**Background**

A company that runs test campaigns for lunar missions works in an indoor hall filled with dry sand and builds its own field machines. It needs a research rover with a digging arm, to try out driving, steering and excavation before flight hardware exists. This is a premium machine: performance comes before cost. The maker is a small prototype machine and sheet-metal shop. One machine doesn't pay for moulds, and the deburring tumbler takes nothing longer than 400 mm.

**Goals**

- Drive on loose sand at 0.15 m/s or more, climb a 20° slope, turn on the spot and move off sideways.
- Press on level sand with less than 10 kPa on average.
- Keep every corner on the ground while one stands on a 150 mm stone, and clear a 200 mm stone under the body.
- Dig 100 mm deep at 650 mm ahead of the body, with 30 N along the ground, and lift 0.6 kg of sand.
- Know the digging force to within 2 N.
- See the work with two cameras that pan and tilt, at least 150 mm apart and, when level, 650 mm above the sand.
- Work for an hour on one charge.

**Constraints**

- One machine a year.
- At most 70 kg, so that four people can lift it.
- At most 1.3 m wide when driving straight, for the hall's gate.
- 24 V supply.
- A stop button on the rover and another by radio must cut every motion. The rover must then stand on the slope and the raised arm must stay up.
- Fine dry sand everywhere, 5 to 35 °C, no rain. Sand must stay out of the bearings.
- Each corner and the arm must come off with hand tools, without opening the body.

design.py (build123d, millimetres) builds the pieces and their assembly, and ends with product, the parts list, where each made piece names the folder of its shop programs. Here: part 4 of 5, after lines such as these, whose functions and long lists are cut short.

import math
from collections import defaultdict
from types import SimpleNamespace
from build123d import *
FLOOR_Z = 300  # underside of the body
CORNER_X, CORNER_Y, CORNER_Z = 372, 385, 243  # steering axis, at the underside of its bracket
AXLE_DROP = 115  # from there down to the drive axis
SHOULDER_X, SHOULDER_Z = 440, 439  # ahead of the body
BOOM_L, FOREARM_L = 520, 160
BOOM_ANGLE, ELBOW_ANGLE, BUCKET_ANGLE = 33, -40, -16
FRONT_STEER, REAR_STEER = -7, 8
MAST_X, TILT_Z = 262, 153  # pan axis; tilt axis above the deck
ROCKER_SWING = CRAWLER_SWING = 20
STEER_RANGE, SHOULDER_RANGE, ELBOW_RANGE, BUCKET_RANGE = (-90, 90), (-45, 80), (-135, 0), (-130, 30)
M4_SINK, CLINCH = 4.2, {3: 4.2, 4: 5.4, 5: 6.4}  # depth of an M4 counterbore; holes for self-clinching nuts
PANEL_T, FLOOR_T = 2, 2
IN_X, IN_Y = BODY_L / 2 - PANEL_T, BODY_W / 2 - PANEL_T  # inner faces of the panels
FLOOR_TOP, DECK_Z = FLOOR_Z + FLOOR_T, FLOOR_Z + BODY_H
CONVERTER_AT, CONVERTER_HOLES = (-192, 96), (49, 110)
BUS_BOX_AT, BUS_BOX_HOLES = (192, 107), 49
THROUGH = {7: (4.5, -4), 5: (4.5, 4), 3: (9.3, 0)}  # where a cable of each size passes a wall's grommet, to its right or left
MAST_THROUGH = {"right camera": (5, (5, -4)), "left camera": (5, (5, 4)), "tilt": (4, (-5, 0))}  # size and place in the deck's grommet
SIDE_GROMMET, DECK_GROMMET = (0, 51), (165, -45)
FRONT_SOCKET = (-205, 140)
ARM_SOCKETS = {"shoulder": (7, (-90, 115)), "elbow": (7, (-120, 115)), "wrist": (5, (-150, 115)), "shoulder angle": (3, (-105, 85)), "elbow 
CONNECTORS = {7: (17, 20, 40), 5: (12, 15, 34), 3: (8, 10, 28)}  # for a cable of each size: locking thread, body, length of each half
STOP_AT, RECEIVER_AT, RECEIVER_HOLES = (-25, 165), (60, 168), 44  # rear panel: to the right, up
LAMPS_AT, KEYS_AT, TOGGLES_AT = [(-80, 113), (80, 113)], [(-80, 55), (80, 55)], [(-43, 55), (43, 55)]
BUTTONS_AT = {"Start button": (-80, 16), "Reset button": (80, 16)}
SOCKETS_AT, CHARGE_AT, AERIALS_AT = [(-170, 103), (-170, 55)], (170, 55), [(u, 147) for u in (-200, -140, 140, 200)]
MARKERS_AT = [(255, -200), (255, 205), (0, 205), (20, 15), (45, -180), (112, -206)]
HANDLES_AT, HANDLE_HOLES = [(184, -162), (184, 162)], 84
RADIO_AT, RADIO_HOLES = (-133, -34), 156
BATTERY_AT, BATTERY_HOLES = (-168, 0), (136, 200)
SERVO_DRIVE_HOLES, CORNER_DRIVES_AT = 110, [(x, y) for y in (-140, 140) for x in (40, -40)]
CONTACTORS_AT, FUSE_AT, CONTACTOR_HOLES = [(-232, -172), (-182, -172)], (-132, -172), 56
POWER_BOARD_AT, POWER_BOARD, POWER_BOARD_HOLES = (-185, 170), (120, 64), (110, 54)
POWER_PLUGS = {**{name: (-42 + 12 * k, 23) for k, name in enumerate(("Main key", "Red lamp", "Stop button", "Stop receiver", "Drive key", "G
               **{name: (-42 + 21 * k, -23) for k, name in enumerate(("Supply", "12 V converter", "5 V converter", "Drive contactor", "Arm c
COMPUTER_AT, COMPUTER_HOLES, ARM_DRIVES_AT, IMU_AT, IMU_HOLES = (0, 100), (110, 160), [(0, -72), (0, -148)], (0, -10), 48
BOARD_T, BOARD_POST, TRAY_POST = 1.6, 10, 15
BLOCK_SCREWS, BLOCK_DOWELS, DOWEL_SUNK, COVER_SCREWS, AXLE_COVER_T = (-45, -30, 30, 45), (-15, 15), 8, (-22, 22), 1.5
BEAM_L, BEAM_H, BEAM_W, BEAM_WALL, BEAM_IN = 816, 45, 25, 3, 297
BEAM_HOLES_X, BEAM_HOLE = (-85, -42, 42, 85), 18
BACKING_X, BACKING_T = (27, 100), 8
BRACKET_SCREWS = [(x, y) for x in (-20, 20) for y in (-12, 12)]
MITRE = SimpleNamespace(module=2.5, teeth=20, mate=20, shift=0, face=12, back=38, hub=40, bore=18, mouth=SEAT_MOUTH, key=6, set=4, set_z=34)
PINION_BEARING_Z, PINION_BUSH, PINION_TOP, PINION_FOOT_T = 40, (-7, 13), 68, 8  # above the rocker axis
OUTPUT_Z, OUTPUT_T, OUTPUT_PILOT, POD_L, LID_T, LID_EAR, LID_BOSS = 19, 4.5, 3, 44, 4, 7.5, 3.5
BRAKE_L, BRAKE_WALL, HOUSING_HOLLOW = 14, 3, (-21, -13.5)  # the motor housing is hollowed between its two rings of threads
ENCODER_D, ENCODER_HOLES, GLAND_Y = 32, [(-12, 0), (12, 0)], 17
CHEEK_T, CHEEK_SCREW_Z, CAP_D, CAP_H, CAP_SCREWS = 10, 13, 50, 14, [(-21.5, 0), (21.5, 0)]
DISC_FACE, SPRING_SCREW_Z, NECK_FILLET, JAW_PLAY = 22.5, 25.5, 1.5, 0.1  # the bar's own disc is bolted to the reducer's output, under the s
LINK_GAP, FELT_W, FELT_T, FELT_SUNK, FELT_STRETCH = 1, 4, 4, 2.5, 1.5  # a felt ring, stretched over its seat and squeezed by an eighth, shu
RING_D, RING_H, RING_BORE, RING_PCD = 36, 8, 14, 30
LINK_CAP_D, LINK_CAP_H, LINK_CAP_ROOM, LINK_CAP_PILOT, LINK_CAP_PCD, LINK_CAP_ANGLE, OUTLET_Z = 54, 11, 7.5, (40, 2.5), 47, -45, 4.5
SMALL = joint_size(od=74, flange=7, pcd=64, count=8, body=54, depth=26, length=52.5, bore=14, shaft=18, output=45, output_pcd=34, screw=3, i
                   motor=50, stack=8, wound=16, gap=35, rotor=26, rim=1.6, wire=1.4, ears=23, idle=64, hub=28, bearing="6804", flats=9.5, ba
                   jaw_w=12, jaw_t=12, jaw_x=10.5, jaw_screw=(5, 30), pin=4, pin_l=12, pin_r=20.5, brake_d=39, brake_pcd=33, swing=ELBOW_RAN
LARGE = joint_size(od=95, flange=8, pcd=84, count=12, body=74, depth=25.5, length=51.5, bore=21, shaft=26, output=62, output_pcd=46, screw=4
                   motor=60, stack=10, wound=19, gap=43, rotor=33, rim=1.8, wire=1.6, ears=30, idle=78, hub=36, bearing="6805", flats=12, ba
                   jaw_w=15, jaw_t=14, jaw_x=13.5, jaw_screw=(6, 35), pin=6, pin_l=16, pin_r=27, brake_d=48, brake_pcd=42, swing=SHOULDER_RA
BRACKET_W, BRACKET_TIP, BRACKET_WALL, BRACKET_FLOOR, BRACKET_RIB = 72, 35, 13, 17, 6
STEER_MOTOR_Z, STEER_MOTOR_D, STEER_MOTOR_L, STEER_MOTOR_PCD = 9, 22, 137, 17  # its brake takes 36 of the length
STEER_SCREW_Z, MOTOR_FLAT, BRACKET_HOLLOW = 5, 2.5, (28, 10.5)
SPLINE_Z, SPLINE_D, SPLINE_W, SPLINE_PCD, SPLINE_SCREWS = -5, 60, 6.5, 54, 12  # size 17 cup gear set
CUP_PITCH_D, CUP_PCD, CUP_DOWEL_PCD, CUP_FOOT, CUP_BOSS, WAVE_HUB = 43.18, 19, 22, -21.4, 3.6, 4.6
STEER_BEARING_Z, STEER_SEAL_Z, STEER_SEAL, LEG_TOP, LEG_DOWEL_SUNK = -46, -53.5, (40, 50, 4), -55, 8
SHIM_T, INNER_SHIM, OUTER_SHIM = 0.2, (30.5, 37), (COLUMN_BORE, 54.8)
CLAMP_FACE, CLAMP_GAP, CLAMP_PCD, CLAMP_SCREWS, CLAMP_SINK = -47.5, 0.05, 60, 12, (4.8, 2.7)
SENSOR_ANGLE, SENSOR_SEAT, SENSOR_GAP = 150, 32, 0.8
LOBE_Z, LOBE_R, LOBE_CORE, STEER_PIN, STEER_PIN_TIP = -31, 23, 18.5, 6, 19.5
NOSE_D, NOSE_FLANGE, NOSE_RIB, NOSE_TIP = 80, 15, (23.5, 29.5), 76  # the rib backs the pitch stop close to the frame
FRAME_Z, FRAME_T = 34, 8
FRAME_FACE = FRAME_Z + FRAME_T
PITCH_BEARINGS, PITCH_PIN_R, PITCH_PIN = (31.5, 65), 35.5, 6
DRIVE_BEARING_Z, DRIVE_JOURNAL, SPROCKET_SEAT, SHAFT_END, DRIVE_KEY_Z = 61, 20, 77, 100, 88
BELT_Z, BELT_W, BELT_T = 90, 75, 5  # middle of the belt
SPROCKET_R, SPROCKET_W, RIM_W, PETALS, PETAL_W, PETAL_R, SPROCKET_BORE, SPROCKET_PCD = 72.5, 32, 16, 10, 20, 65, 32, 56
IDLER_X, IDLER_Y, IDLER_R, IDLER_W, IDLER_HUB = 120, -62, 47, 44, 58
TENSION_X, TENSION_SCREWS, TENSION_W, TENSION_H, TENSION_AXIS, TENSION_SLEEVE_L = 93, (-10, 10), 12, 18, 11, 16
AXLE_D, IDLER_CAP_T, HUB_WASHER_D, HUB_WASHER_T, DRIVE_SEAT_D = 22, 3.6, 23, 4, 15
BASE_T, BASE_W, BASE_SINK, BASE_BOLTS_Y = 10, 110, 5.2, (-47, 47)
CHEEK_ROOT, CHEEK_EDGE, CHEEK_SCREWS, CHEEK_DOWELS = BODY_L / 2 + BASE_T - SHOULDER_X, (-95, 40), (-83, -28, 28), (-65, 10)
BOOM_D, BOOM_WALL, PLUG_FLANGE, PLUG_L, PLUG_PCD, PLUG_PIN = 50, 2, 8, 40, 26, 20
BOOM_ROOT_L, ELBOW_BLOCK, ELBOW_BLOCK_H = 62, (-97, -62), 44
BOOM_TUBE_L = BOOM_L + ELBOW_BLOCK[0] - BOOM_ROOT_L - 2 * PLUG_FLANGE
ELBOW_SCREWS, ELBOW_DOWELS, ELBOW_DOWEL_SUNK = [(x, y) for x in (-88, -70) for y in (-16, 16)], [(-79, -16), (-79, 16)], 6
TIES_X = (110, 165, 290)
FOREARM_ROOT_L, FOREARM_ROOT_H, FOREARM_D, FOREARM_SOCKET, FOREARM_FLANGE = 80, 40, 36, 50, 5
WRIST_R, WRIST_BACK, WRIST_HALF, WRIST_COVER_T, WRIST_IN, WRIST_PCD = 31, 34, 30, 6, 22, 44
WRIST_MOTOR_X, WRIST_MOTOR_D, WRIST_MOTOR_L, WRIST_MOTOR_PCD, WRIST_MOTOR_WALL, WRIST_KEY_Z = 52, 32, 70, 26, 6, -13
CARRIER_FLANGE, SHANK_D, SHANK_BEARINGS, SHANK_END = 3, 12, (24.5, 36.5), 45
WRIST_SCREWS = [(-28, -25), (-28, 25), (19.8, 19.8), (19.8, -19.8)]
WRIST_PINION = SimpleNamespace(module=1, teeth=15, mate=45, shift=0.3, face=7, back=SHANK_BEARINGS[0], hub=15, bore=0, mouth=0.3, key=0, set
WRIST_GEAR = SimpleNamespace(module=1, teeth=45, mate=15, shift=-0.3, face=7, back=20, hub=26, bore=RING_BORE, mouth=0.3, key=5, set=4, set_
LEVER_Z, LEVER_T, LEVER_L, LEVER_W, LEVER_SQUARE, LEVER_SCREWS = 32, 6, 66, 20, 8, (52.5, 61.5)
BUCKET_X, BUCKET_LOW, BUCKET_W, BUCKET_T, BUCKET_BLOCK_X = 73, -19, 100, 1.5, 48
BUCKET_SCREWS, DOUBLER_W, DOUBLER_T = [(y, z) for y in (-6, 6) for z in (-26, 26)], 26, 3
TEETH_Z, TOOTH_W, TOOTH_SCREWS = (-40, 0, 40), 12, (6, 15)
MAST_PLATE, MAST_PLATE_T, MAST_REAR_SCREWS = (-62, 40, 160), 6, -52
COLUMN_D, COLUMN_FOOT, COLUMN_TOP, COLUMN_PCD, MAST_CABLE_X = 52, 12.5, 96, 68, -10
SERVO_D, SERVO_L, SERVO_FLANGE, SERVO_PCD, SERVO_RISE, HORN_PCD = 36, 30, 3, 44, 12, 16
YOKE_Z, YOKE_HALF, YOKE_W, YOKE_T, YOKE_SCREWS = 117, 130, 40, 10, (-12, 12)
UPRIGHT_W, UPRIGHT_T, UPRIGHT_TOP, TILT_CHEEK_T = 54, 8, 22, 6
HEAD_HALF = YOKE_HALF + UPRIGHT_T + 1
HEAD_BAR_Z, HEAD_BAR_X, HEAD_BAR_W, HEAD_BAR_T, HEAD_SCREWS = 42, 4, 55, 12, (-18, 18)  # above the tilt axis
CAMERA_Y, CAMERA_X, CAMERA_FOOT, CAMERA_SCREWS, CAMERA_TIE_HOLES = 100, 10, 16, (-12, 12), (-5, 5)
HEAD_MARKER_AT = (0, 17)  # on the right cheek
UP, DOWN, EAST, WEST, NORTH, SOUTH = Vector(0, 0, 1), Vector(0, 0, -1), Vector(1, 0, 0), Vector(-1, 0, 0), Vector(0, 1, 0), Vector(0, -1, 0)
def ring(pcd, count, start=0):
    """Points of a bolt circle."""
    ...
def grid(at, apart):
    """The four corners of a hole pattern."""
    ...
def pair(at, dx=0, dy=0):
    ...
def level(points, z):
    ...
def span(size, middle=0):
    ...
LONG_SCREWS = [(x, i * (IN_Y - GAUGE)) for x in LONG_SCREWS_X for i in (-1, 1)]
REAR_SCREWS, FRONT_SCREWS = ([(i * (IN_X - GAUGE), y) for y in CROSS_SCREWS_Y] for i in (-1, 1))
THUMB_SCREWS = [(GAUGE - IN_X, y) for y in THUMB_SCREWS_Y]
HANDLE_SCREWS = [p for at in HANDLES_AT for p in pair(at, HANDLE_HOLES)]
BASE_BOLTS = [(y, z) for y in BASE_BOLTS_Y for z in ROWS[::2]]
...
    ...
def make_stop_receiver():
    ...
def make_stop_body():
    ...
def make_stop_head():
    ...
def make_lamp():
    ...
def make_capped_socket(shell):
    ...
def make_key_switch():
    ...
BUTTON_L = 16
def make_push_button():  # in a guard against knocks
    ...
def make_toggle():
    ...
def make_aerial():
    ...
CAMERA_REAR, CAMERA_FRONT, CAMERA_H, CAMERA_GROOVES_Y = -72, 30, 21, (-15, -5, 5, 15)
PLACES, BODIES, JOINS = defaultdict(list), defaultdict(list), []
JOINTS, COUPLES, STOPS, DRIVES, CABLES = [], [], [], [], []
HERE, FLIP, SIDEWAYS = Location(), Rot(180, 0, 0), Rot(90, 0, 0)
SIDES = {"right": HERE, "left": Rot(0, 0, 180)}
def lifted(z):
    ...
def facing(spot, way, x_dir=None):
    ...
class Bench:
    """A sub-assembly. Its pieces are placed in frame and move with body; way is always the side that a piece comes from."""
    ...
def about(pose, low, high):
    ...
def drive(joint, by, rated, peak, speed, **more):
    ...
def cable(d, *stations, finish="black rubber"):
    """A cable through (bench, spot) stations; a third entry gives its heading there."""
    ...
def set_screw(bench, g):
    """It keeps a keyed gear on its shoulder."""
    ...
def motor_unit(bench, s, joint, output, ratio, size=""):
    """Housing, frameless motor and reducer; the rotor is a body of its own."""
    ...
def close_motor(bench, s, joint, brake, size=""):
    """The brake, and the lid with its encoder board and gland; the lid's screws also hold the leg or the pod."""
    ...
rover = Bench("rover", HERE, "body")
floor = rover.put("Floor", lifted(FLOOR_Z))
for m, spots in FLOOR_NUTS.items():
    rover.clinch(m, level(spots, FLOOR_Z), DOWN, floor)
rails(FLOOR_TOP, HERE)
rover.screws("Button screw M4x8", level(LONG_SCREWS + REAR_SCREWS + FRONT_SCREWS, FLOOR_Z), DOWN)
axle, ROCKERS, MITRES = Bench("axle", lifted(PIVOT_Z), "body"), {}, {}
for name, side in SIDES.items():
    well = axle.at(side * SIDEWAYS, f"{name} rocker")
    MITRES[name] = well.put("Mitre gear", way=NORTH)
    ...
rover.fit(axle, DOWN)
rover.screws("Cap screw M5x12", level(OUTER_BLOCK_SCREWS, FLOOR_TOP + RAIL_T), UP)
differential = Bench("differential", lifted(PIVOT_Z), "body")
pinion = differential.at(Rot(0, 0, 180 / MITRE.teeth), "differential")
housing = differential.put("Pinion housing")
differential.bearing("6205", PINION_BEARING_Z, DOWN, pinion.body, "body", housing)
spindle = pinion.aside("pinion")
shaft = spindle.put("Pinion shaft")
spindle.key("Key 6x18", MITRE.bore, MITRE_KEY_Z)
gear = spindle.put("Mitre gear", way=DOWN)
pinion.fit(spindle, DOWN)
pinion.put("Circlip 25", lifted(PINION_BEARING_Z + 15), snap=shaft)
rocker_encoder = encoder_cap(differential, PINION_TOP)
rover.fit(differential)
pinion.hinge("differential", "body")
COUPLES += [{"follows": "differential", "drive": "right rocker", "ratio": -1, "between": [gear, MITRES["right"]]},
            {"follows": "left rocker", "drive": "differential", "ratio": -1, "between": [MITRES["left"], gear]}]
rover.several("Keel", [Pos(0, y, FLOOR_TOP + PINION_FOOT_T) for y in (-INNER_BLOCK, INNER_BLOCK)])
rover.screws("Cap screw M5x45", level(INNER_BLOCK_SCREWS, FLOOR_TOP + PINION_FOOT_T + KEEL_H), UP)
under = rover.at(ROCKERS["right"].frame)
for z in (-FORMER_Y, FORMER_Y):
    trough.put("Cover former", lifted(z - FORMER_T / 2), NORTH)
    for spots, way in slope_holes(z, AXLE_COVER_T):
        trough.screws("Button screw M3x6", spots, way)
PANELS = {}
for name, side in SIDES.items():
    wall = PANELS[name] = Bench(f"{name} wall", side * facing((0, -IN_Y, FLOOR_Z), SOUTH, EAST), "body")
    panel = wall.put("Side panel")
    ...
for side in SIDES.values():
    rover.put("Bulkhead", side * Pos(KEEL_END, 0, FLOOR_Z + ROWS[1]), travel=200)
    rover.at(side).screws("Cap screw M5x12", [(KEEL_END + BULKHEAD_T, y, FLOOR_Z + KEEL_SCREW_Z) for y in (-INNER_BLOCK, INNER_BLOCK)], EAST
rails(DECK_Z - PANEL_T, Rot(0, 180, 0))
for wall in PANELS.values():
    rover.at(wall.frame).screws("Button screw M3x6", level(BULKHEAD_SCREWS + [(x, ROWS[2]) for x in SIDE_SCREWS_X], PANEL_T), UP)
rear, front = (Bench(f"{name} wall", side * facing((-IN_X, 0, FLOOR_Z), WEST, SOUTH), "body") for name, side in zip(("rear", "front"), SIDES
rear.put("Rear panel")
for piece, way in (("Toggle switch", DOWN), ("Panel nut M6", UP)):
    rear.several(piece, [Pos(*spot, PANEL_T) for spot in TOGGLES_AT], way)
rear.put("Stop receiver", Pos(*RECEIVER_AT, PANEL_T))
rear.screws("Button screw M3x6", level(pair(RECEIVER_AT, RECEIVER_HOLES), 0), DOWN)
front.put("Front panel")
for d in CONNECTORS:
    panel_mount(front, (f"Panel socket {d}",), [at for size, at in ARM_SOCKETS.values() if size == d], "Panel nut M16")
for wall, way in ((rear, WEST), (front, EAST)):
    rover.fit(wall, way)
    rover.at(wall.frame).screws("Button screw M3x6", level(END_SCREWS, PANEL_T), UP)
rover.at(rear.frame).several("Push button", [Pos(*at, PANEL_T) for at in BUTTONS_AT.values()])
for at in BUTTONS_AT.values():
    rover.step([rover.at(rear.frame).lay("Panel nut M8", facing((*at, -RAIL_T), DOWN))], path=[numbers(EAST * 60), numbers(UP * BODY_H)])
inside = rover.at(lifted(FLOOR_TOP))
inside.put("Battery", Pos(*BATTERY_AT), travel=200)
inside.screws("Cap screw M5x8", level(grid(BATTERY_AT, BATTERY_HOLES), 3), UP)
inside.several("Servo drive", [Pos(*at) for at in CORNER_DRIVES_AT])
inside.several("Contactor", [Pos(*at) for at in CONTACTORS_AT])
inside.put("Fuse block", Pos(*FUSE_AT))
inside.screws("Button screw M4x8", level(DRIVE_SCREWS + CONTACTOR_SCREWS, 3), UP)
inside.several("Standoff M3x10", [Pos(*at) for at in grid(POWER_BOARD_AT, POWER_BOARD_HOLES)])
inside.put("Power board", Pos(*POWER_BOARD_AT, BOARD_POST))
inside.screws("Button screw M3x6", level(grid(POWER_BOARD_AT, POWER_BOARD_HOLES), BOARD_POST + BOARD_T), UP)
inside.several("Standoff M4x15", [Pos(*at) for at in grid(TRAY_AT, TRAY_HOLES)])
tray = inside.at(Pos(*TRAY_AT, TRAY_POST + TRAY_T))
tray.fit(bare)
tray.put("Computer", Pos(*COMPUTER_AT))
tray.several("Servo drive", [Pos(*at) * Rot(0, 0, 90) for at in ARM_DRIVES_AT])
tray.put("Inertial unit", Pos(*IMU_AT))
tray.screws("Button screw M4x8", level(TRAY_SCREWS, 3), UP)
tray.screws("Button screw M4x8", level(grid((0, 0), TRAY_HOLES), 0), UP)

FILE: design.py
# ---------------------------------------------------------------- corners
def crawler(unit, name, nose, forward):
    """Frame, idlers, sprocket and belt on a leg's nose."""
    track, wheel = unit.aside("crawler", body=f"{name} crawler"), unit.at(body=f"{name} sprocket")
    hub = track.put("Crawler hub")
    for z, way in zip(PITCH_BEARINGS, (DOWN, UP)):
        track.bearing("6808", z, way, unit.body, track.body, hub)
    frame = track.put("Crawler frame", lifted(FRAME_Z), DOWN)
    track.screws("Cap screw M4x14", level(CRAWLER_HUB_SCREWS, FRAME_Z), DOWN)
    tension = track.at(Pos(TENSION_X, IDLER_Y, FRAME_Z) * FLIP)
    tension.put("Tension block")
    tension.screws("Cap screw M4x25", [(0, y, TENSION_H) for y in TENSION_SCREWS], UP)
    idlers = []
    for end, x, collar, thick, length in (("fixed", -IDLER_X, "Heavy washer M8", 4, 20), ("sliding", IDLER_X, "Tension sleeve", TENSION_SLEEVE_L, 30)):
        axle = track.at(Pos(x, IDLER_Y))
        axle.put("Idler axle")  # the sliding one is set in its slot by the tension screw and then clamped; it has no joint of its own
        axle.put(collar, lifted(FRAME_Z) * FLIP, DOWN)
        axle.screws(f"Cap screw M8x{length}", [(0, 0, FRAME_Z - thick)], DOWN)
        idler = axle.aside(f"{end} idler", body=f"{name} {end} idler")
        idlers.append((idler.body, idler.put("Idler", lifted(BELT_Z))))
        for z, way in ((AXLE_BEARING, DOWN), (AXLE_BEARING + IDLER_W - 8, UP)):
            idler.bearing("6001", z, way, track.body, idler.body, idlers[-1][1])
        axle.fit(idler)
        axle.put("Idler cap", lifted(AXLE_END))
        axle.screws("Cap screw M6x12", [(0, 0, AXLE_END + IDLER_CAP_T)], UP)
        idler.hinge(idler.body, track.body, axis=forward)
    pin, = unit.dowels("6x30", [(0, -PITCH_PIN_R, FRAME_FACE - 30.5)], UP, nose)
    unit.fit(track)
    unit.put("Circlip 40", lifted(PITCH_BEARINGS[1] + 7), snap=nose)
    wheel.key("Key 5x20", DRIVE_SEAT_D, DRIVE_KEY_Z)
    wheel.put("Sprocket hub")
    wheel.put("Hub washer", lifted(SHAFT_END))
    wheel.screws("Hub bolt M6x16", [(0, 0, SHAFT_END + HUB_WASHER_T)], UP)
    sprocket = wheel.put("Sprocket", lifted(BELT_Z))
    wheel.several("Sprocket sleeve", [Pos(*at, SPROCKET_FACE) for at in ring(SPROCKET_PCD, 3)])
    wheel.screws("Cap screw M6x25", level(ring(SPROCKET_PCD, 3), SPROCKET_SCREW_Z), UP)
    belt = track.lay("Crawler belt", lifted(BELT_Z))
    unit.step([belt], in_place="wound")  # it is endless, and goes on sideways together with the sprocket, the sliding idler drawn in
    head = IDLER_X - TENSION_X - AXLE_D / 2 - 30
    screw = tension.aside("tensioner", facing((head, 0, TENSION_AXIS), WEST, NORTH))
    screw.put("Hex bolt M5x30")
    screw.put("Nut M5", lifted(head + TENSION_W / 2), DOWN)
    Bench(unit.name, tension.frame, track.body, unit.steps).fit(screw, WEST, 25)
    wheel.hinge(f"{name} drive", unit.body, axis=forward)
    track.hinge(f"{name} pitch", unit.body, (-CRAWLER_SWING, CRAWLER_SWING), holds_by="load")
    STOPS.extend({"joint": f"{name} pitch", "at": end, "between": [frame, pin]} for end in (-CRAWLER_SWING, CRAWLER_SWING))
    COUPLES.extend({"follows": body, "drive": f"{name} drive", "between": [idler, sprocket], "belt": belt} for body, idler in idlers)


def steering(corner, name, leg, angle):
    """Column and bracket on top of a leg."""
    column = corner.aside("column")
    turning, fixed = column.at(Rot(0, 0, angle), leg), column.at(Rot(0, 0, SENSOR_ANGLE))
    housing = fixed.put("Steering housing")
    column.bearing("30x55", STEER_BEARING_Z, DOWN, leg, corner.body, housing)
    fixed.put("Outer ring shim", lifted(STEER_BEARING_Z - SHIM_T), DOWN)
    clamp = fixed.aside("clamp")
    clamp.put("Shaft seal 40", lifted(STEER_SEAL_Z), DOWN, press=clamp.put("Bearing clamp"))
    fixed.fit(clamp, DOWN)
    fixed.screws("Cap screw M2.5x10", level(CLAMP_HOLES, CLAMP_END + CLAMP_SINK[1]), DOWN)
    spindle = turning.aside("shaft")
    spindle.dowels("3x40", level(CUP_DOWELS, LEG_TOP - LEG_DOWEL_SUNK), UP, spindle.put("Steering shaft"))
    spindle.put("Inner ring shim", lifted(STEER_BEARING_Z - SHIM_T))
    turning.fit(spindle, DOWN)
    turning.put("Steering disc")
    fixed.dowels("6x12", [STEER_PIN_WAY * STEER_PIN_TIP + UP * LOBE_Z], STEER_PIN_WAY, housing)
    cup = turning.put("Flexspline", lifted(SPLINE_Z))
    sensor = fixed.at(facing((SENSOR_SEAT, 0, LOBE_Z), EAST, UP))
    sensor.put("Home sensor")
    corner.fit(column)
    corner.at(Rot(0, 0, angle), leg).screws("Cap screw M5x45", level(CUP_SCREWS, SPLINE_Z + CUP_FOOT + CUP_BOSS), UP)
    corner.put("Circular spline", lifted(SPLINE_Z))
    head = corner.aside("head")
    spinning = head.at(body=f"{name} steering input")
    head.put("Steering bracket")
    motor = [head.lay("Steering motor", lifted(STEER_MOTOR_Z) * FLIP), spinning.lay("Steering motor shaft", lifted(STEER_MOTOR_Z) * FLIP)]
    head.step(motor)
    head.screws("Cap screw M2.5x8", level(ring(STEER_MOTOR_PCD, 4, 45), STEER_SCREW_Z), DOWN)
    plug = spinning.put("Wave generator", lifted(SPLINE_Z), DOWN)
    spinning.screws("Set screw M3x6", [(MOTOR_FLAT + 6, 0, SPLINE_Z - WAVE_HUB / 2)], EAST)
    corner.fit(head)
    corner.screws("Cap screw M3x25", level(SPLINE_HOLES, BRACKET_FLOOR - 5), UP)
    turning.hinge(f"{name} steering", corner.body, about(angle, *STEER_RANGE))
    spinning.hinge(spinning.body, corner.body)
    COUPLES.append({"follows": spinning.body, "drive": f"{name} steering", "ratio": -100, "between": [plug, cup], "unit": True})
    drive(f"{name} steering", motor, 24, 40, 30, brake=True)
    return sensor, motor[0]


CORNERS = {}
for hand, side in SIDES.items():
    rocker = rover.at(ROCKERS[hand].frame, ROCKERS[hand].body)
    beam = ROCKERS[hand].aside("beam", lifted(BEAM_IN + BEAM_W / 2))
    spar = beam.put("Rocker beam")
    for way, turn in ((EAST, 0), (WEST, 180)):
        beam.put("Backing bar", lifted(BEAM_WALL - BEAM_W / 2) * Rot(0, 0, turn), way, BEAM_L / 2)
        beam.put("Beam plug", Pos(way * CORNER_X), way)
        beam.put("Eye bolt", facing(way * CORNER_X + NORTH * BEAM_H / 2, NORTH, EAST), NORTH)
    rocker.fit(beam)
    rocker.screws("Cap screw M6x20", [(x, 0, BEAM_IN + BEAM_WALL + BACKING_T) for x in BEAM_HOLES_X], UP)
    for x in (CORNER_X, -CORNER_X):
        ahead = (side * Pos(x, 0)).position.X > 0
        name, angle = ("front " if ahead else "rear ") + hand, FRONT_STEER if ahead else REAR_STEER
        corner = Bench(name, side * Pos(x, -CORNER_Y, CORNER_Z), rocker.body)
        unit = corner.at(Rot(0, 0, angle) * Pos(0, LEG_MIDDLE, -AXLE_DROP) * SIDEWAYS, f"{name} leg")
        forward, shaft = DOWN if hand == "right" else UP, unit.at(body=f"{name} sprocket")
        drive(f"{name} drive", motor_unit(unit, SMALL, f"{name} drive", (shaft.body, 0), -100 * forward.Z), 7.8, 15, 150, brake=True)
        shaft.put("Drive shaft")
        shaft.screws("Cap screw M3x8", level(ring(SMALL.output_pcd, 8), OUTPUT_Z + OUTPUT_T), UP)
        nose = unit.put("Nose")
        unit.screws("Cap screw M3x20", level(flange_screws(SMALL), NOSE_SCREW_Z), UP)
        unit.bearing("6804", DRIVE_BEARING_Z, UP, shaft.body, unit.body, nose)
        unit.put("Shaft seal 20", lifted(NOSE_TIP) * FLIP, press=nose)
        unit.put("Leg", way=DOWN)
        close_motor(unit, SMALL, f"{name} drive", "Drive brake")
        sensor, motor = steering(corner, name, unit.body, angle)
        crawler(unit, name, nose, forward)
        rocker.fit(corner)
        rocker.screws("Cap screw M6x35", [(x + dx, dy, BEAM_IN) for dx, dy in BRACKET_SCREWS], DOWN)
        CORNERS[name] = SimpleNamespace(rocker=rocker, beam=spar, side=side, end=math.copysign(1, x), corner=corner, unit=unit, sensor=sensor, motor=motor)
marked = CORNERS["rear right"]
rover.at(marked.corner.frame, marked.corner.body).put("Stick-on marker", lifted(STEER_MOTOR_Z + STEER_MOTOR_L), glue=marked.motor)


# ---------------------------------------------------------------- arm
def link_encoder(bench, z, link, root, cheek):
    """A ring encoder on the link's stub, in its cap on the idle cheek."""
    bench.dowels("4x10", [(*LINK_CAP_DOWEL, z - LINK_CAP_DOWEL_SUNK)], UP, cheek)
    JOINS.append([bench.unit([("Link encoder", None), ("Link encoder ring", link)], lifted(z + LINK_CAP_ROOM) * FLIP)[1], root, "glue"])
    cap = bench.aside("encoder", lifted(z))
    cap.put("Cable seal 3", facing((0, -LINK_CAP_D / 2, OUTLET_Z), SOUTH), SOUTH, press=cap.put("Link encoder cap"))
    bench.fit(cap)
    bench.screws("Cap screw M3x16", level(LINK_CAP_SCREWS, z + LINK_CAP_H), UP)
    bench.screws("Cap screw M2.5x8", level(ring(RING_PCD, 2), z + LINK_CAP_H), UP)
    return cap


def elastic_joint(bench, s, name, link, angle, root, ratio, size=""):
    """Motor, brake, reducer and torsion bar between two cheeks; returns the link's bench and root, the motor, the encoder and the cheeks."""
    def named(piece):
        return f"{name} {piece}".capitalize()

    moving = bench.at(Rot(0, 0, angle), link)
    motor = motor_unit(bench, s, name, (link, angle), ratio, size)
    cheeks = [bench.put(named("drive cheek"))]
    bench.screws("Cap screw M3x20", level(flange_screws(s), CHEEK_SCREW_Z), UP)
    bench.put(named("pod"), way=DOWN)
    close_motor(bench, s, name, named("brake"), size)
    spring, (first, *others) = moving.aside("spring"), stop_pins(s)
    flange = spring.put(named("spring flange"))
    bar = spring.put(named("torsion spring"), way=DOWN)
    spring.dowels(f"{s.pin}x{s.pin_l + 4}", [(*first, OUTPUT_Z + 0.2)], UP, flange)
    spring.dowels(f"{s.pin}x{s.pin_l}", level(others, DISC_FACE), UP, flange)
    moving.fit(spring)
    moving.screws({3: "Cap screw M3x10", 4: "Cap screw M4x12"}[s.screw], level(ring(s.output_pcd, 8), SPRING_SCREW_Z), UP)
    moving.bearing(s.bearing, s.root, UP, link, link, flange)
    hub = moving.aside("hub")
    root = hub.put(root)
    hub.dowels(f"{s.pin}x{s.pin_l}", [(*end_pin(s), s.idle + s.stop_in - s.pin_l)], UP, root)
    hub.bearing(s.bearing, s.idle, UP, link, bench.body, root)
    hub.put(named("felt ring"), lifted(s.root + FELT_SUNK) * FLIP, DOWN)
    hub.put(named("felt ring"), lifted(s.side))
    moving.fit(hub)
    moving.put(named("jaw"), facing((0, -s.flats / 2, s.jaw_z), SOUTH, EAST), SOUTH, clamp=bar)
    moving.screws("Cap screw M{}x{}".format(*s.jaw_screw), jaw_screws(s), SOUTH)
    cheeks.append(bench.put(named("idle cheek")))
    moving.hinge(name, bench.body, about(angle, *s.swing))
    return moving, root, motor, link_encoder(bench, s.idle + CHEEK_T, link, root, cheeks[1]), cheeks

shoulder = Bench("arm", Pos(SHOULDER_X, LARGE.middle, SHOULDER_Z) * SIDEWAYS, "body")
boom, _, motor, shoulder_encoder, cheeks = elastic_joint(shoulder, LARGE, "shoulder", "boom", BOOM_ANGLE, "Boom root", -160, "shoulder ")
drive("shoulder", motor, 50, 55, 20, brake=True)
base = shoulder.at(shoulder.frame.inverse() * front.frame * lifted(PANEL_T))
for cheek, z in zip(cheeks, (LARGE.flange, LARGE.idle)):
    shoulder.dowels("5x16", [(CHEEK_ROOT + DOWEL_SUNK, y, z + CHEEK_T / 2) for y in CHEEK_DOWELS], WEST, cheek)
base.put("Arm base", way=DOWN)
base.screws("Cap screw M5x16", level(BASE_SCREWS, BASE_SINK), DOWN)

elbow = Bench("elbow", boom.frame * Pos(BOOM_L, 0, LARGE.middle - SMALL.middle), "boom")
forearm, forearm_root, motor, elbow_encoder, cheeks = elastic_joint(elbow, SMALL, "elbow", "forearm", ELBOW_ANGLE, "Forearm root", -100)
drive("elbow", motor, 13, 20, 30, brake=True)
knuckle = elbow.aside("block")
knuckle.put("Elbow block")
far_end = knuckle.put("Boom plug", facing((ELBOW_BLOCK[0], 0, SMALL.middle), WEST, UP), WEST)
knuckle.screws("Cap screw M5x40", [(ELBOW_BLOCK[1] - BASE_SINK, y, SMALL.middle + z) for y, z in PLUG_SCREWS], EAST)
elbow.fit(knuckle, WEST)
for cheek, inner, way in zip(cheeks, (SMALL.flange + CHEEK_T, SMALL.idle), (DOWN, UP)):
    elbow.dowels("4x16", level(ELBOW_DOWELS, inner - way.Z * ELBOW_DOWEL_SUNK), way, cheek)
    elbow.screws("Cap screw M4x12", level(ELBOW_SCREWS, inner + way.Z * (CHEEK_T - M4_SINK)), way)

wrist = forearm.aside("wrist", Pos(FOREARM_L, 0, SMALL.middle))
BACKWARD = facing((0, 0, 0), WEST, UP)
bucket, tube, carrier = wrist.at(Rot(0, 0, BUCKET_ANGLE), "bucket"), wrist.aside("motor", BACKWARD), wrist.aside("carrier", BACKWARD)
pinion = carrier.at(Rot(0, 0, 180), "wrist pinion")
tube.put("Forearm tube")
motor = [tube.lay("Wrist motor", lifted(WRIST_MOTOR_X) * FLIP * Rot(0, 0, 45)), pinion.lay("Wrist motor shaft", lifted(WRIST_MOTOR_X) * Rot(0, 180, 0))]
tube.step(motor)
tube.screws("Cap screw M3x6", level(ring(WRIST_MOTOR_PCD, 4), WRIST_MOTOR_X - WRIST_MOTOR_WALL + 3), DOWN)
forearm.fit(tube, EAST)
forearm.screws("Cap screw M3x10", [(FOREARM_ROOT_L + FOREARM_FLANGE, y, SMALL.middle + z) for y, z in TUBE_SCREWS], EAST)

housing = wrist.put("Wrist housing")
wrist.put("Cable seal 3", facing((0, WRIST_R, WRIST_IN - 4), NORTH), NORTH, press=housing)
wrist.bearing("6901", WRIST_IN, DOWN, "bucket", "forearm", housing)
spindle = bucket.aside("shaft")
shaft = spindle.put("Wrist shaft")
spindle.key("Key 5x12", WRIST_GEAR.bore, WRIST_KEY_Z)
gear = spindle.put("Wrist gear", FLIP)
set_screw(spindle.at(FLIP), WRIST_GEAR)
JOINS.append([spindle.unit([("Wrist encoder", "forearm"), ("Wrist encoder ring", None)], lifted(WRIST_IN) * Rot(0, 0, -BUCKET_ANGLE) * FLIP)[1], shaft, "glue"])
wrist.fit(spindle, DOWN)
wrist.screws("Cap screw M2.5x8", level(WRIST_ENCODER_SCREWS, WRIST_HALF - 3), UP)
cover = wrist.aside("cover")
seat = cover.put("Wrist cover")
cover.bearing("6901", -WRIST_IN - 6, UP, "bucket", "forearm", seat)
cover.dowels("4x16", level(WRIST_PINS, -WRIST_IN), DOWN, seat)
wrist.fit(cover, DOWN)
wrist.screws("Button screw M3x12", level(WRIST_SCREWS, -WRIST_HALF), DOWN)
seat = carrier.put("Pinion carrier")
for size, z, way in zip(("6001", "6901"), SHANK_BEARINGS, (DOWN, UP)):
    carrier.bearing(size, z, way, pinion.body, "forearm", seat)
shank = pinion.put("Wrist pinion", way=DOWN)
pinion.put("Circlip 12", lifted(SHANK_BEARINGS[1] + 6), snap=shank)
wrist.fit(carrier, WEST)
COUPLES.append({"follows": "wrist pinion", "drive": "bucket", "ratio": WRIST_GEAR.teeth / WRIST_PINION.teeth, "between": [shank, gear]})
bucket.hinge("bucket", "forearm", about(BUCKET_ANGLE, *BUCKET_RANGE))
pinion.hinge("wrist pinion", "forearm")
drive("bucket", motor, 8, 12, 45)

scoop = bucket.aside("scoop")
shell = scoop.put("Bucket shell")
doubler = scoop.put("Bucket doubler", facing((BUCKET_X + BUCKET_T, 0, 0), EAST, UP), weld=shell)
for z, way in ((BUCKET_INSIDE / 2, UP), (-BUCKET_W / 2, DOWN)):
    JOINS.append([scoop.put("Bucket side", lifted(z), way, weld=shell), doubler, "weld"])
scoop.put("Bucket block", way=WEST)
scoop.screws("Button screw M4x12", [(BUCKET_X + BUCKET_T + DOUBLER_T, y, z) for y, z in BUCKET_SCREWS], EAST)
scoop.several("Bucket tooth", [Pos(BUCKET_LIP + UP * z) for z in TEETH_Z], SOUTH)
scoop.screws("Button screw M3x6", [BUCKET_LIP + Vector(BUCKET_T, y, z) for y in TOOTH_SCREWS for z in TEETH_Z], EAST)
bucket.fit(scoop, EAST)
for end in (bucket, bucket.at(FLIP)):
    end.put("Bucket lever", lifted(LEVER_Z))
    end.screws("Cap screw M4x12", [(x, 0, LEVER_Z + LEVER_T) for x in LEVER_SCREWS], UP)
    end.put("Large washer M4", lifted(LEVER_Z + LEVER_T))
    end.screws("Cap screw M4x10", [(0, 0, LEVER_Z + LEVER_T + 1)], UP)
forearm.fit(wrist, EAST)
forearm.screws("Cap screw M3x16", [(FOREARM_L - TUBE_FRONT - FOREARM_FLANGE, y, SMALL.middle + z) for y, z in WRIST_FLANGE_SCREWS], WEST)
junction = forearm.at(facing((JUNCTION_X, FOREARM_TOP, JUNCTION_Z), NORTH, EAST))
forearm.put("Cable seal 4", facing((FOREARM_CABLE_X, FOREARM_TOP, SMALL.middle), NORTH), NORTH, press=forearm_root)
junction.put("Wrist junction")
junction.screws("Button screw M3x6", level(pair((0, 0), JUNCTION_HOLES), 3), UP)

heel = boom.at(facing((BOOM_ROOT_L, 0, LARGE.middle), EAST, DOWN))
near_end = heel.put("Boom flange")
heel.screws("Cap screw M5x20", [(z, y, PLUG_FLANGE) for y, z in BOOM_SCREWS], UP)
pipe = heel.put("Boom tube", lifted(PLUG_FLANGE), glue=near_end)
boom.fit(elbow, EAST)
JOINS.append([pipe, far_end, "glue"])
heel.screws("Button screw M4x6", [(0, -BOOM_D / 2, PLUG_FLANGE + z) for z in (PLUG_PIN, BOOM_TUBE_L - PLUG_PIN)], SOUTH)
rover.fit(shoulder, EAST)
rover.at(base.frame).screws("Cap screw M5x20", level(BASE_BOLTS, BASE_T), UP)
for d, at in ARM_SOCKETS.values():
    rover.at(front.frame).put(f"Plug {d}", Pos(*at, PANEL_T + PANEL_SOCKET_T), travel=20)

# ---------------------------------------------------------------- deck and mast
deck = Bench("deck", lifted(DECK_Z), "body")
lid = deck.put("Deck", lifted(-PANEL_T))
deck.clinch(3, level(MARKERS_AT, -PANEL_T), DOWN, lid)
deck.put("Deck grommet", Pos(*DECK_GROMMET), snap=lid)
deck.several("Marker", [Pos(*at) for at in MARKERS_AT])
deck.several("Handle", [Pos(*at) for at in HANDLES_AT])
deck.screws("Button screw M4x8", level(HANDLE_SCREWS, -PANEL_T), DOWN)
radio = deck.at(Pos(*RADIO_AT, -PANEL_T) * Rot(0, 180, 0))
radio.put("Radio")
deck.screws("Button screw M4x6", level(pair(RADIO_AT, dy=RADIO_HOLES), 0), UP)
mast = deck.at(Pos(MAST_X, 0))
mast.put("Mast plate")
deck.screws("Cap screw M4x12", level(MAST_SCREWS, MAST_PLATE_T), UP)
deck.several("Nut M4", [facing((*spot, -PANEL_T), DOWN) for spot in MAST_SCREWS], DOWN)
mast.put("Cable bush", Pos(MAST_CABLE_X, 0), snap=lid)
mast.put("Mast column")
mast.screws("Cap screw M5x12", level(ring(COLUMN_PCD, 4, 45), COLUMN_FOOT), UP)
drive("pan", mast.unit([("Mast servo", None), ("Mast servo output", "yoke")], lifted(COLUMN_TOP)), 2, 3, 45)
mast.screws("Cap screw M3x10", level(SERVO_SCREWS, COLUMN_TOP + SERVO_FLANGE), UP)
yoke = mast.at(body="yoke")
yoke.put("Pan spacer")
yoke.put("Yoke bar", lifted(YOKE_Z + YOKE_T / 2))
yoke.screws("Cap screw M3x25", level(HORN_SCREWS, YOKE_Z + YOKE_T), UP)
yoke.hinge("pan", "body", (-170, 170))
right, left = (yoke.aside(f"{name} upright", side * Pos(0, -YOKE_HALF, TILT_Z) * SIDEWAYS) for name, side in SIDES.items())
right.put("Servo upright")
drive("tilt", right.unit([("Mast servo", None), ("Mast servo output", "head")], lifted(-SERVO_FLANGE), DOWN), 2, 3, 45)
right.screws("Cap screw M3x10", level(SERVO_SCREWS, -SERVO_FLANGE), DOWN)
left.bearing("608", 0, DOWN, "head", "yoke", left.put("Bearing upright"))
for post in (right, left):
    seen = Bench(deck.name, post.frame, "yoke", deck.steps)
    seen.fit(post)
    seen.screws("Cap screw M4x12", [(x, YOKE_ROW, UPRIGHT_T - M4_SINK) for x in YOKE_SCREWS], UP)
head, cheek = mast.at(lifted(TILT_Z), "head"), HEAD_HALF - YOKE_HALF
tilt = head.at(Pos(0, -YOKE_HALF) * SIDEWAYS)
tilt.put("Tilt cheek", lifted(cheek))
tilt.screws("Cap screw M3x12", level(HORN_SCREWS, cheek + TILT_CHEEK_T), UP)
tilt.put("Standoff M3x10", Pos(*HEAD_MARKER_AT, cheek + TILT_CHEEK_T))
tilt.put("Marker", Pos(*HEAD_MARKER_AT, cheek + TILT_CHEEK_T + BOARD_POST))
tilt.put("Tilt cheek", lifted(-YOKE_HALF - HEAD_HALF - TILT_CHEEK_T), DOWN)
head.put("Shoulder screw", facing((0, HEAD_HALF - 10, 0), SOUTH), SOUTH, 40)
cameras = head.aside("cameras", Pos(HEAD_BAR_X, 0, HEAD_BAR_Z))
cameras.put("Camera bar")
for y in (-CAMERA_Y, CAMERA_Y):
    foot = cameras.at(Pos(CAMERA_X - HEAD_BAR_X, y, HEAD_BAR_T / 2))
    foot.put("Camera foot")
    foot.put("Camera", lifted(CAMERA_FOOT))
    foot.screws("Cap screw M4x35", [(x, 0, -HEAD_BAR_T) for x in CAMERA_SCREWS], DOWN)
head.fit(cameras)
for way in (NORTH, SOUTH):
    head.screws("Cap screw M4x14", [Vector(HEAD_BAR_X + x, 0, HEAD_BAR_Z) + way * (HEAD_HALF + TILT_CHEEK_T) for x in HEAD_SCREWS], way)
head.hinge("tilt", "yoke", (-60, 30), SOUTH)
rover.fit(deck)
rover.screws("Cap screw M4x14", level(FRONT_SCREWS, DECK_Z + MAST_PLATE_T), UP)
rover.screws("Button screw M4x8", level(LONG_SCREWS + REAR_SCREWS, DECK_Z), UP)
rover.several("Thumb screw", [Pos(*at, DECK_Z) for at in THUMB_SCREWS])


def tie(bench, piece, place, *held):
    copy = bench.lay(piece, place)
    rover.step([copy], in_place="tied")
    JOINS.extend([copy, other, "tie"] for other in held)


for x in TIES_X:
    tie(boom, "Boom tie", facing((x, 0, LARGE.middle), EAST, DOWN), pipe)
for c in CORNERS.values():
    c.couplings = {d: c.rocker.at(facing((c.end * COUPLING_X, rise, BEAM_IN - CONNECTORS[d][1] / 2), EAST * c.end, NORTH)) for d, rise in COUPLING_RISE.items()}
    sockets = [coupling.put(f"Line socket {d}", travel=40) for d, coupling in c.couplings.items()]
    for piece, x, held in (("Coupling tie", COUPLING_TIE_X, sockets), ("Beam tie", BEAM_TIE_X, [])):
        tie(c.rocker, piece, facing((c.end * x, 0, BEAM_IN + BEAM_W / 2), EAST, NORTH), c.beam, *held)
    for d, coupling in c.couplings.items():
        coupling.put(f"Plug {d}", travel=20)


# ================================================================ cables
def socket(bench, x, y, top):
    """The two stations at which a lead rises out of a socket."""
    return [(bench, (x, y, top + 1), UP), (bench, (x, y, top + 12), UP)]


def lead(d, start, via, end, finish="black rubber"):
    """A lead from one socket to another, by way of stations or of points in the body."""
    arrive = [(bench, spot, -way) for bench, spot, way in end[::-1]]
    cable(d, *start, *[point if isinstance(point[0], Bench) else (rover, point) for point in via], *arrive, finish=finish)


def terminal(bench, spot, way, straight=10):
    """The two stations at which a lead leaves a face."""
    return [(bench, spot, way), (bench, Vector(*spot) + way * straight, way)]


def plug(name):
    return socket(inside.at(Pos(*POWER_BOARD_AT)), *POWER_PLUGS[name], BOARD_POST + BOARD_T)


def fused(way):
    return socket(inside.at(Pos(*FUSE_AT)), *FUSE_WAYS[way], SMALL_UNIT_H)


def drive_socket(bench, i, j):
    return socket(bench, i * DRIVE_PLUGS[0], j * DRIVE_PLUGS[1], SERVO_DRIVE_H)


def converter_socket(hand, y):
    return socket(PANELS[hand].at(Pos(*CONVERTER_AT) * FLIP), 0, y, CONVERTER_H)


def bus_socket(hand):
    """The next free socket of a bus box."""
    return socket(PANELS[hand].at(Pos(*BUS_BOX_AT) * FLIP), *FREE_WAYS[hand].pop(), SMALL_UNIT_H)


def contactor_socket(name):
    """The next free fused output of a contactor."""
    return socket(contactors[name], *FREE_WAYS[name].pop(), CONTACTOR_H)


def computer_socket(name):
    return socket(tray.at(Pos(*COMPUTER_AT)), *COMPUTER_PLUGS[name], COMPUTER_H)


def cap_socket(cap, straight, edge=-RING_D / 2):
    """The plug on the encoder in a cap."""
    return terminal(cap, (0, edge, OUTLET_Z), SOUTH, straight)


def motor_cable(unit, s, start, via):
    """Phases, Hall sensors, brake and the encoder's screened pairs in one sheath, which ends inside the gland."""
    lead(7, start, via, [(unit, (0, GLAND_Y, s.lid + 2), DOWN), (unit, (0, GLAND_Y, s.lid - 24), DOWN)])
    for x, y in lead_spots(s):
        cable(s.wire, (unit, (0, GLAND_Y, s.lid + 2), UP), (unit, (x * 0.8, y + 8, s.lid + 7)), (unit, (x, y, s.stator - s.stack - (s.wound - s.stack) / 2 - 15), UP), finish="red plastic")
    x, y = hall_spot(s)
    cable(1.5, (unit, (0, GLAND_Y, s.lid + 2), UP), (unit, (x * 0.7, y + 2, s.lid + 6)), (unit, (x, y, s.lid + 11), UP), (unit, (x, y, s.stator - s.stack - (s.wound - s.stack) / 2 - 2), UP), finish="grey plastic")
    cable(1.5, (unit, (0, GLAND_Y, s.lid + 2), UP), (unit, (-3, GLAND_Y - 1, s.brake - BRAKE_L), UP), finish="blue plastic")
    mouth, z = ENCODER_EDGES[0], s.lid + LID_BOSS + BOARD_T + 1.4
    cable(1.5, (unit, (0, GLAND_Y, s.lid + 2), UP), *[(unit, (x, y, z)) for x, y in ((9, 10), (18, -2), (13, -16), (5, mouth - 7))], (unit, (0, mouth, z), NORTH), finish="white plastic")


LOW, HIGH, WINDOW_Y = FLOOR_Z + 75, FLOOR_Z + 150, 148  # the looms' heights, and the bulkheads' outer windows
BEHIND = -IN_X + 46  # the way between the battery and the rear panel's fittings
BUNDLE = {7: (-3.2, -1.5), 5: (3.6, -3), 3: (3.5, 2.5)}  # each cable's place under a tie
STEERING_LOOP = ((-48, 106, -12), (-42, 100, -85), (-28, 98, -140), (-4, 92, -145), (2, 78, -108))  # 285 long; the leg needs 230 at full lock
WRIST_LOOP = (((32, 31, 7), (2 * NORTH + DOWN).normalized()), ((16, 45, 0), WEST), ((0, 29, 0), SOUTH))  # from the junction box round to the forearm's seal
CHARGE_BEND = 20  # radius of the charging lead behind its socket
battery = inside.at(Pos(*BATTERY_AT))
contactors = dict(zip(("Drive", "Arm"), (inside.at(Pos(*at)) for at in CONTACTORS_AT)))
FREE_WAYS = {**{name: list(CONTACTOR_WAYS) for name in contactors}, **{hand: list(BUS_WAYS) for hand in SIDES}}
lead(12, socket(battery, *BATTERY_PLUG, BATTERY_H), [(-139, -130, HIGH + 26), (-140, -161, HIGH - 10)], fused("Battery"), "red plastic")
lead(5, fused("Control"), [(-115, -170, HIGH - 30), (-115, -120, HIGH + 5), (-120, 120, HIGH + 5), (-200, 147, HIGH - 40)], plug("Supply"))
for (name, contactor), d in zip(contactors.items(), (10, 8)):
    x = contactor.point().X
    lead(d, fused(name), [((x - 132) / 2, -192, LOW + 25)], socket(contactor, *CONTACTOR_IN, CONTACTOR_H), "red plastic")
    lead(3, plug(f"{name} contactor"), [(x + 30, 145, HIGH - 20), (x + 15, 100, HIGH), (x, -150, HIGH)], socket(contactor, *CONTACTOR_COIL, CONTACTOR_H))
for name, spot, back in (("Stop button", STOP_AT, 30), ("Stop receiver", RECEIVER_AT, 0), *zip(("Red lamp", "Green lamp"), LAMPS_AT, (40, 40)), ("Reset button", BUTTONS_AT["Reset button"], BUTTON_L),
                         *zip(("Main key", "Drive key"), KEYS_AT, (28, 28)), *zip(("Drive toggle", "Arm toggle"), TOGGLES_AT, (12, 12))):
    y, z = -spot[0], FLOOR_Z + spot[1]
    lead(3, plug(name), [(rover, (BEHIND + 5, 140, max(z, FLOOR_Z + 40)), SOUTH), (rover, (BEHIND + 5, y + 14, z), SOUTH)], terminal(rear, (*spot, PANEL_T - back), DOWN)[:1])
lead(3, terminal(rear, (*BUTTONS_AT["Start button"], PANEL_T - BUTTON_L), DOWN), [(BEHIND, 95, LOW), (BEHIND + 10, 90, HIGH), (-110, 40, HIGH + 2), (110, 30, HIGH - 25)], computer_socket("Start button"))
lead(4, plug("12 V converter"), [(-110, WINDOW_Y, HIGH - 20), (110, WINDOW_Y, HIGH - 10)], converter_socket("left", -36))
lead(4, plug("5 V converter"), [(-185, 140, HIGH - 15), (-190, 100, HIGH), (-192, -150, HIGH)], converter_socket("right", -36))
lead(4, converter_socket("left", 36), [(200, 185, HIGH - 50), (225, 90, HIGH - 35)], computer_socket("Supply"))
lead(4, converter_socket("right", 36), [(-200, -170, HIGH - 30), (-180, -110, HIGH)], socket(radio, *RADIO_PLUGS["Supply"], SMALL_UNIT_H))
lead(5, computer_socket("Network"), [(110, 30, HIGH - 15), (0, 0, HIGH - 5), (-110, -10, HIGH - 2)], socket(radio, *RADIO_PLUGS["Network"], SMALL_UNIT_H), "blue plastic")
lead(4, computer_socket("Inertial unit"), [(195, 15, HIGH - 45)], socket(tray.at(Pos(*IMU_AT)), 0, 0, SMALL_UNIT_H))
lead(4, computer_socket("CAN"), [(210, 0, HIGH - 25), (198, -170, HIGH - 35)], bus_socket("right"))
lead(4, bus_socket("right"), [(120, -WINDOW_Y, HIGH - 15), (0, -100, HIGH - 15), (0, 100, HIGH - 15), (-120, WINDOW_Y + 20, HIGH - 15)], bus_socket("left"))
lead(4, contactor_socket("Arm"), [(-150, -WINDOW_Y, LOW + 55), (-80, -WINDOW_Y - 15, LOW + 58), (110, -WINDOW_Y - 15, LOW + 50)], bus_socket("right"), "red plastic")  # for the mast
for spot, y in zip(AERIALS_AT, AERIAL_PLUGS[::-1]):
    lead(3, socket(radio, -22, y, SMALL_UNIT_H), [(-170, -spot[0] * 0.6, HIGH), (BEHIND + 10, -spot[0], HIGH)], terminal(rear, (*spot, PANEL_T - 9), DOWN))
charge = rear.at(Pos(*CHARGE_AT, PANEL_T - 18))
lead(6, terminal(charge, (0, 0, 0), DOWN)[:1], [(charge, (0, CHARGE_BEND, -CHARGE_BEND), NORTH), (-200, -150, LOW + 45), (-135, -150, LOW + 20)], fused("Charge"))
for spot in SOCKETS_AT:  # for service
    lead(4, terminal(rear, (*spot, PANEL_T - 18), DOWN), [(-225, 172, FLOOR_Z + spot[1] + 10)], bus_socket("left"))
lead(4, terminal(front, (*FRONT_SOCKET, PANEL_T - 18), DOWN), [(232, -190, HIGH - 25)], bus_socket("right"))

for name, c in CORNERS.items():
    hand = name.split()[1]
    turned_in = rover.at(c.side)  # x along the rocker, -y outward
    servo = turned_in.at(Pos(c.end * CORNER_DRIVES_AT[0][0], CORNER_DRIVES_AT[0][1], FLOOR_TOP))
    y = servo.point().Y
    lead(6, contactor_socket("Drive"), [(-200, -160, LOW + 30), (-90, -WINDOW_Y + 20, LOW + 25), (-50, y * 0.6 - 20, LOW + 20)], drive_socket(servo, -1, 1))
    lead(3, bus_socket(hand), [(turned_in, (130, -WINDOW_Y, LOW + 35)), (turned_in, (70, -WINDOW_Y + 30, LOW + 20))], drive_socket(servo, 1, 1))
    fixed = c.rocker.at(body="body")

    def to_corner(d, *way):
        """From the drive out of the grommet and round the beam to the coupling; returns where the corner's own lead begins and passes its tie."""
        (u, v), (rise, near), coupling, length = THROUGH[d], BUNDLE[d], c.couplings[d], CONNECTORS[d][2]
        x, y, z = c.end * u, AXIS_DROP + SIDE_GROMMET[1] + v, BEAM_IN + BEAM_W / 2 + BEAM_BUNDLE[1] + near
        lead(d, drive_socket(servo, *way), [(fixed, (x, y, IN_Y - 8), UP), (fixed, (x, y, IN_Y + 12), UP), (c.rocker, (x, y - 18, BEAM_IN + 14 + v)), (c.rocker, (x, 0, BEAM_IN + 48 + v), SOUTH),
                                            (c.rocker, (3 * x, -44 - v, BEAM_IN + 20)), (c.rocker, (c.end * 105, -36 + rise, z - 4))], terminal(coupling, (0, 0, -length), DOWN, 6))
        return terminal(coupling, (0, 0, length), UP, 6) + [(c.rocker, (c.end * at, rise, z), EAST * c.end) for at in span(8, BEAM_TIE_X)]

    motor_cable(c.unit, SMALL, to_corner(7, c.end, -1), [(c.corner, (c.end * u, v, z)) for u, v, z in STEERING_LOOP])
    lead(5, to_corner(5, -c.end, -1), [(c.corner, (-c.end * u, v, z)) for u, v, z in ((56, 98, 4), (52, 76, -14), (56, 45, -6), (44, 14, 35), (28, 0, STEER_MOTOR_Z + STEER_MOTOR_L - 22))],
         terminal(c.corner, (-c.end * STEER_MOTOR_D / 2, 0, STEER_MOTOR_Z + STEER_MOTOR_L - 5), EAST * -c.end)[:1])
    lead(3, to_corner(3, -c.end, 0), [(c.corner, (-c.end * 58, 94, 0)), (c.corner, (-58, 56, -28))], terminal(c.sensor, (0, 0, SENSOR_L), UP, 6))

arm_drives = [tray.at(Pos(*at) * Rot(0, 0, 90)) for at in ARM_DRIVES_AT]
for servo in arm_drives:
    lead(6, contactor_socket("Arm"), [(-150, -150, LOW + 40), (-80, -WINDOW_Y, LOW + 45), (90, -WINDOW_Y + 10, LOW + 40)], drive_socket(servo, -1, 1))
    lead(3, bus_socket("right"), [(170, -175, LOW + 25)], drive_socket(servo, 1, 1))
lead(3, cap_socket(rocker_encoder, 22, ENCODER_EDGES[0]), [(30, -110, LOW + 15), (80, -WINDOW_Y + 20, LOW + 20), (125, -WINDOW_Y, LOW + 15)], drive_socket(arm_drives[1], -1, -1))


def to_arm(name, k, *way):
    """From a drive to a socket in the front panel; returns where the arm's own lead leaves its plug."""
    d, at = ARM_SOCKETS[name]
    lead(d, drive_socket(arm_drives[k], *way), [], terminal(front, (*at, PANEL_T - PANEL_SOCKET_L), DOWN))
    return terminal(front, (*at, PANEL_T + PANEL_SOCKET_T + CONNECTORS[d][2]), UP, 6)


def under_boom(d):
    """A slack loop under the shoulder, then through the ties."""
    across, near = BUNDLE[d]
    return [(shoulder, (-60, -75 - near, LARGE.middle + 165 + across)), (shoulder, (5, -110 - near, LARGE.middle + 175 + across)),
            (shoulder, (55, -95 - near, LARGE.middle + 80 + across)), (boom, (65, -62 + near, LARGE.middle - across)),
            *[(boom, (x, TIE_BUNDLE[1] + near, LARGE.middle - across), EAST) for x in TIES_X], (boom, (375, -44 + near, LARGE.middle - across))]


motor_cable(shoulder, LARGE, to_arm("shoulder", 0, -1, -1), [(shoulder, (-75, -70, LARGE.middle + 75)), (shoulder, (-70, -108, LARGE.middle + 20)), (shoulder, (-55, -100, -50)), (shoulder, (-20, -30, -135))])
lead(3, to_arm("shoulder angle", 0, -1, 0), [(shoulder, (-50, -72, LARGE.idle + 40))], cap_socket(shoulder_encoder, 21))
motor_cable(elbow, SMALL, to_arm("elbow", 0, 1, -1), under_boom(7) + [(elbow, (-75, -50, -30)), (elbow, (-40, -30, -115))])
lead(3, to_arm("elbow angle", 0, 1, 0), under_boom(3) + [(elbow, (-60, -45, SMALL.idle + 5))], cap_socket(elbow_encoder, 16))
lead(5, to_arm("wrist", 1, 1, -1), under_boom(5) + [(elbow, (-85, -30, SMALL.idle + 18)), (elbow, (-42, 18, SMALL.idle + 20)), (forearm, (-8, 62, SMALL.idle + 4))], terminal(junction, (0, 0, 22), UP, 16))
inlet = forearm.at(Pos(FOREARM_CABLE_X, FOREARM_TOP, SMALL.middle))  # the sheath of the wrist motor's lead ends inside this seal; its phases and the encoder's lead go on singly
motor_back = forearm.at(Pos(FOREARM_L - WRIST_MOTOR_X - WRIST_MOTOR_L, 0, SMALL.middle))
cable(4, *terminal(junction, (7.5, 0, 16), EAST, 3), *[(inlet, *station) for station in WRIST_LOOP], (inlet, (0, -4, 0), SOUTH))
for u, v in grid((0, 0), (1.2, 1.2)):
    cable(1.1, (inlet, (u, -4, v), SOUTH), (inlet, (u, 5 - FOREARM_TOP, v), SOUTH), (motor_back, (0, u, v), EAST), finish="red plastic")
lead(3, terminal(junction, (7.5, 0, 10), EAST), [(forearm, (FOREARM_L - 60, FOREARM_TOP + 6, JUNCTION_Z)), (wrist, (-22, WRIST_R + 12, WRIST_IN - 4))], terminal(wrist, (0, 18, WRIST_IN - 4), NORTH, 17))


def down_the_mast(name):
    """A loop of 300 that lets the mast pan 170 degrees each way, then through the deck."""
    u, v = MAST_THROUGH[name][1]
    x, y = DECK_GROMMET[0] - MAST_X + u, DECK_GROMMET[1] + v
    loop = [(mast, (a + u, b + v, z)) for a, b, z in ((-52, 55, 100), (-60, 80, 55), (-92, 52, 22), (-120, -5, 28))]
    return [(yoke, (-36, v, YOKE_Z + 2)), *loop, (mast, (x - 10, y + 6, 26)), (mast, (x, y, 5), DOWN), (mast, (x, y, -15), DOWN)]


for hand, y in zip(SIDES, (-CAMERA_Y, CAMERA_Y)):
    back = head.at(Pos(CAMERA_X + CAMERA_REAR - 16, y - 12, HEAD_BAR_Z + HEAD_BAR_T / 2 + CAMERA_FOOT + CAMERA_H / 2))
    lead(5, terminal(back, (0, 0, 0), WEST), [(back, (-22, -y / 10, -24)), (yoke, (-55, y * 0.45, YOKE_Z + 35))] + down_the_mast(f"{hand} camera"), computer_socket(f"{hand} camera"))
lead(4, terminal(right, (0, 0, -SERVO_FLANGE - SERVO_L), DOWN), [(yoke, (-14, -45, YOKE_Z + 18))] + down_the_mast("tilt") + [(170, -120, HIGH - 15)], bus_socket("right"))
lead(4, terminal(mast, (MAST_CABLE_X, 0, COLUMN_TOP - SERVO_L), DOWN, 80), [(235, -60, HIGH - 5), (200, -160, HIGH - 15)], bus_socket("right"))


def copies(name, piece):
    return [place * piece for place in PLACES[name]]


if __name__ == "__main__":
    assembly = Compound(children=[
        *copies("Floor", make_floor()),  # Floor
        *copies("Clinch nut M5", make_clinch_nut(5, 8.7)),  # Clinch nut M5
        *copies("Clinch nut M4", make_clinch_nut(4, 7.9)),  # Clinch nut M4
        *copies("Clinch nut M3", make_clinch_nut(3, 6.3)),  # Clinch nut M3
        *copies("Long rail", make_long_rail()),  # Long rail
        *copies("Cross rail", make_cross_rail()),  # Cross rail
        *copies("Gear case", make_gear_case()),  # Gear case
        *copies("Bush 18x20", make_bush(MITRE.bore, PINION_BUSH[1] - PINION_BUSH[0])),  # Bush 18x20
        *copies("Half shaft", make_half_shaft()),  # Half shaft
        *copies("Pivot block", make_pivot_block()),  # Pivot block
        *copies("Mitre gear", make_bevel_gear(MITRE)),  # Mitre gear
        *copies("Rocker hub", make_rocker_hub()),  # Rocker hub
        *copies("Hub washer", make_hub_washer()),  # Hub washer
        *copies("Pinion housing", make_pinion_housing()),  # Pinion housing
        *copies("Pinion shaft", make_pinion_shaft()),  # Pinion shaft
        *copies("Magnet holder", make_magnet_holder()),  # Magnet holder
        *copies("Magnet", make_magnet()),  # Magnet
        *copies("Encoder cap", make_encoder_cap()),  # Encoder cap
        *copies("Cable seal 3", make_cable_seal(3)),  # Cable seal 3
        *copies("Encoder board", make_encoder_board()),  # Encoder board
        *copies("Keel", make_keel()),  # Keel
        *copies("Axle cover", make_axle_cover()),  # Axle cover
        *copies("Cover former", make_cover_former()),  # Cover former
        *copies("Side panel", make_side_panel()),  # Side panel
        *copies("Post", make_post()),  # Post
        *copies("Converter", make_converter()),  # Converter
        *copies("Bus box", make_bus_box()),  # Bus box
        *copies("Side grommet", make_grommet(SIDE_CABLES)),  # Side grommet
        *copies("Bulkhead", make_bulkhead()),  # Bulkhead
        *copies("Rear panel", make_rear_panel()),  # Rear panel
        *copies("Stop button", make_stop_body()),  # Stop button
        *copies("Stop button head", make_stop_head()),  # Stop button head
        *copies("Red lamp", make_lamp()),  # Red lamp
        *copies("Green lamp", make_lamp()),  # Green lamp
        *copies("Key switch", make_key_switch()),  # Key switch
        *copies("Capped socket", make_capped_socket(16)),  # Capped socket
        *copies("Charge socket", make_capped_socket(22)),  # Charge socket
        *copies("Push button", make_push_button()),  # Push button
        *copies("Aerial", make_aerial()),  # Aerial
        *copies("Toggle switch", make_toggle()),  # Toggle switch
        *copies("Stop receiver", make_stop_receiver()),  # Stop receiver
        *copies("Front panel", make_front_panel()),  # Front panel
        *copies("Panel socket 7", make_panel_socket(7)),  # Panel socket 7
        *copies("Panel socket 5", make_panel_socket(5)),  # Panel socket 5
        *copies("Panel socket 3", make_panel_socket(3)),  # Panel socket 3
        *copies("Line socket 7", make_line_socket(7)),  # Line socket 7
        *copies("Line socket 5", make_line_socket(5)),  # Line socket 5
        *copies("Line socket 3", make_line_socket(3)),  # Line socket 3
        *copies("Plug 7", make_plug(7)),  # Plug 7
        *copies("Plug 5", make_plug(5)),  # Plug 5
        *copies("Plug 3", make_plug(3)),  # Plug 3
        *copies("Battery", make_battery()),  # Battery
        *copies("Servo drive", make_servo_drive()),  # Servo drive
        *copies("Contactor", make_contactor()),  # Contactor
        *copies("Fuse block", make_fuse_block()),  # Fuse block
        *copies("Power board", make_power_board()),  # Power board
        *copies("Tray", make_tray()),  # Tray
        *copies("Computer", make_computer()),  # Computer
        *copies("Inertial unit", make_inertial_unit()),  # Inertial unit
        *copies("Rocker beam", make_rocker_beam()),  # Rocker beam
        *copies("Backing bar", make_backing_bar()),  # Backing bar
        *copies("Beam plug", make_beam_plug()),  # Beam plug
        *copies("Eye bolt", make_eye_bolt()),  # Eye bolt
        *copies("Motor housing", make_motor_housing()),  # Motor housing
        *copies("Stator", make_stator(SMALL)),  # Stator
        *copies("Windings", make_windings(SMALL)),  # Windings
        *copies("Motor leads", make_motor_leads(SMALL)),  # Motor leads
        *copies("Reducer housing", make_reducer_housing(SMALL)),  # Reducer housing
        *copies("Reducer output", make_reducer_output(SMALL)),  # Reducer output
        *copies("Reducer input", make_reducer_input(SMALL)),  # Reducer input
        *copies("Rotor hub", make_rotor_hub()),  # Rotor hub
        *copies("Rotor", make_rotor(SMALL)),  # Rotor
        *copies("Drive shaft", make_drive_shaft()),  # Drive shaft
        *copies("Nose", make_nose()),  # Nose
        *copies("Shaft seal 20", make_shaft_seal(20, 32, 7)),  # Shaft seal 20
        *copies("Leg", make_leg()),  # Leg
        *copies("Drive brake", make_brake(SMALL)),  # Drive brake
        *copies("Drive brake disc", make_brake_disc(SMALL)),  # Drive brake disc
        *copies("Motor lid", make_motor_lid()),  # Motor lid
        *copies("Cable gland", make_gland()),  # Cable gland
        *copies("Steering housing", make_steering_housing()),  # Steering housing
        *copies("Bearing clamp", make_bearing_clamp()),  # Bearing clamp
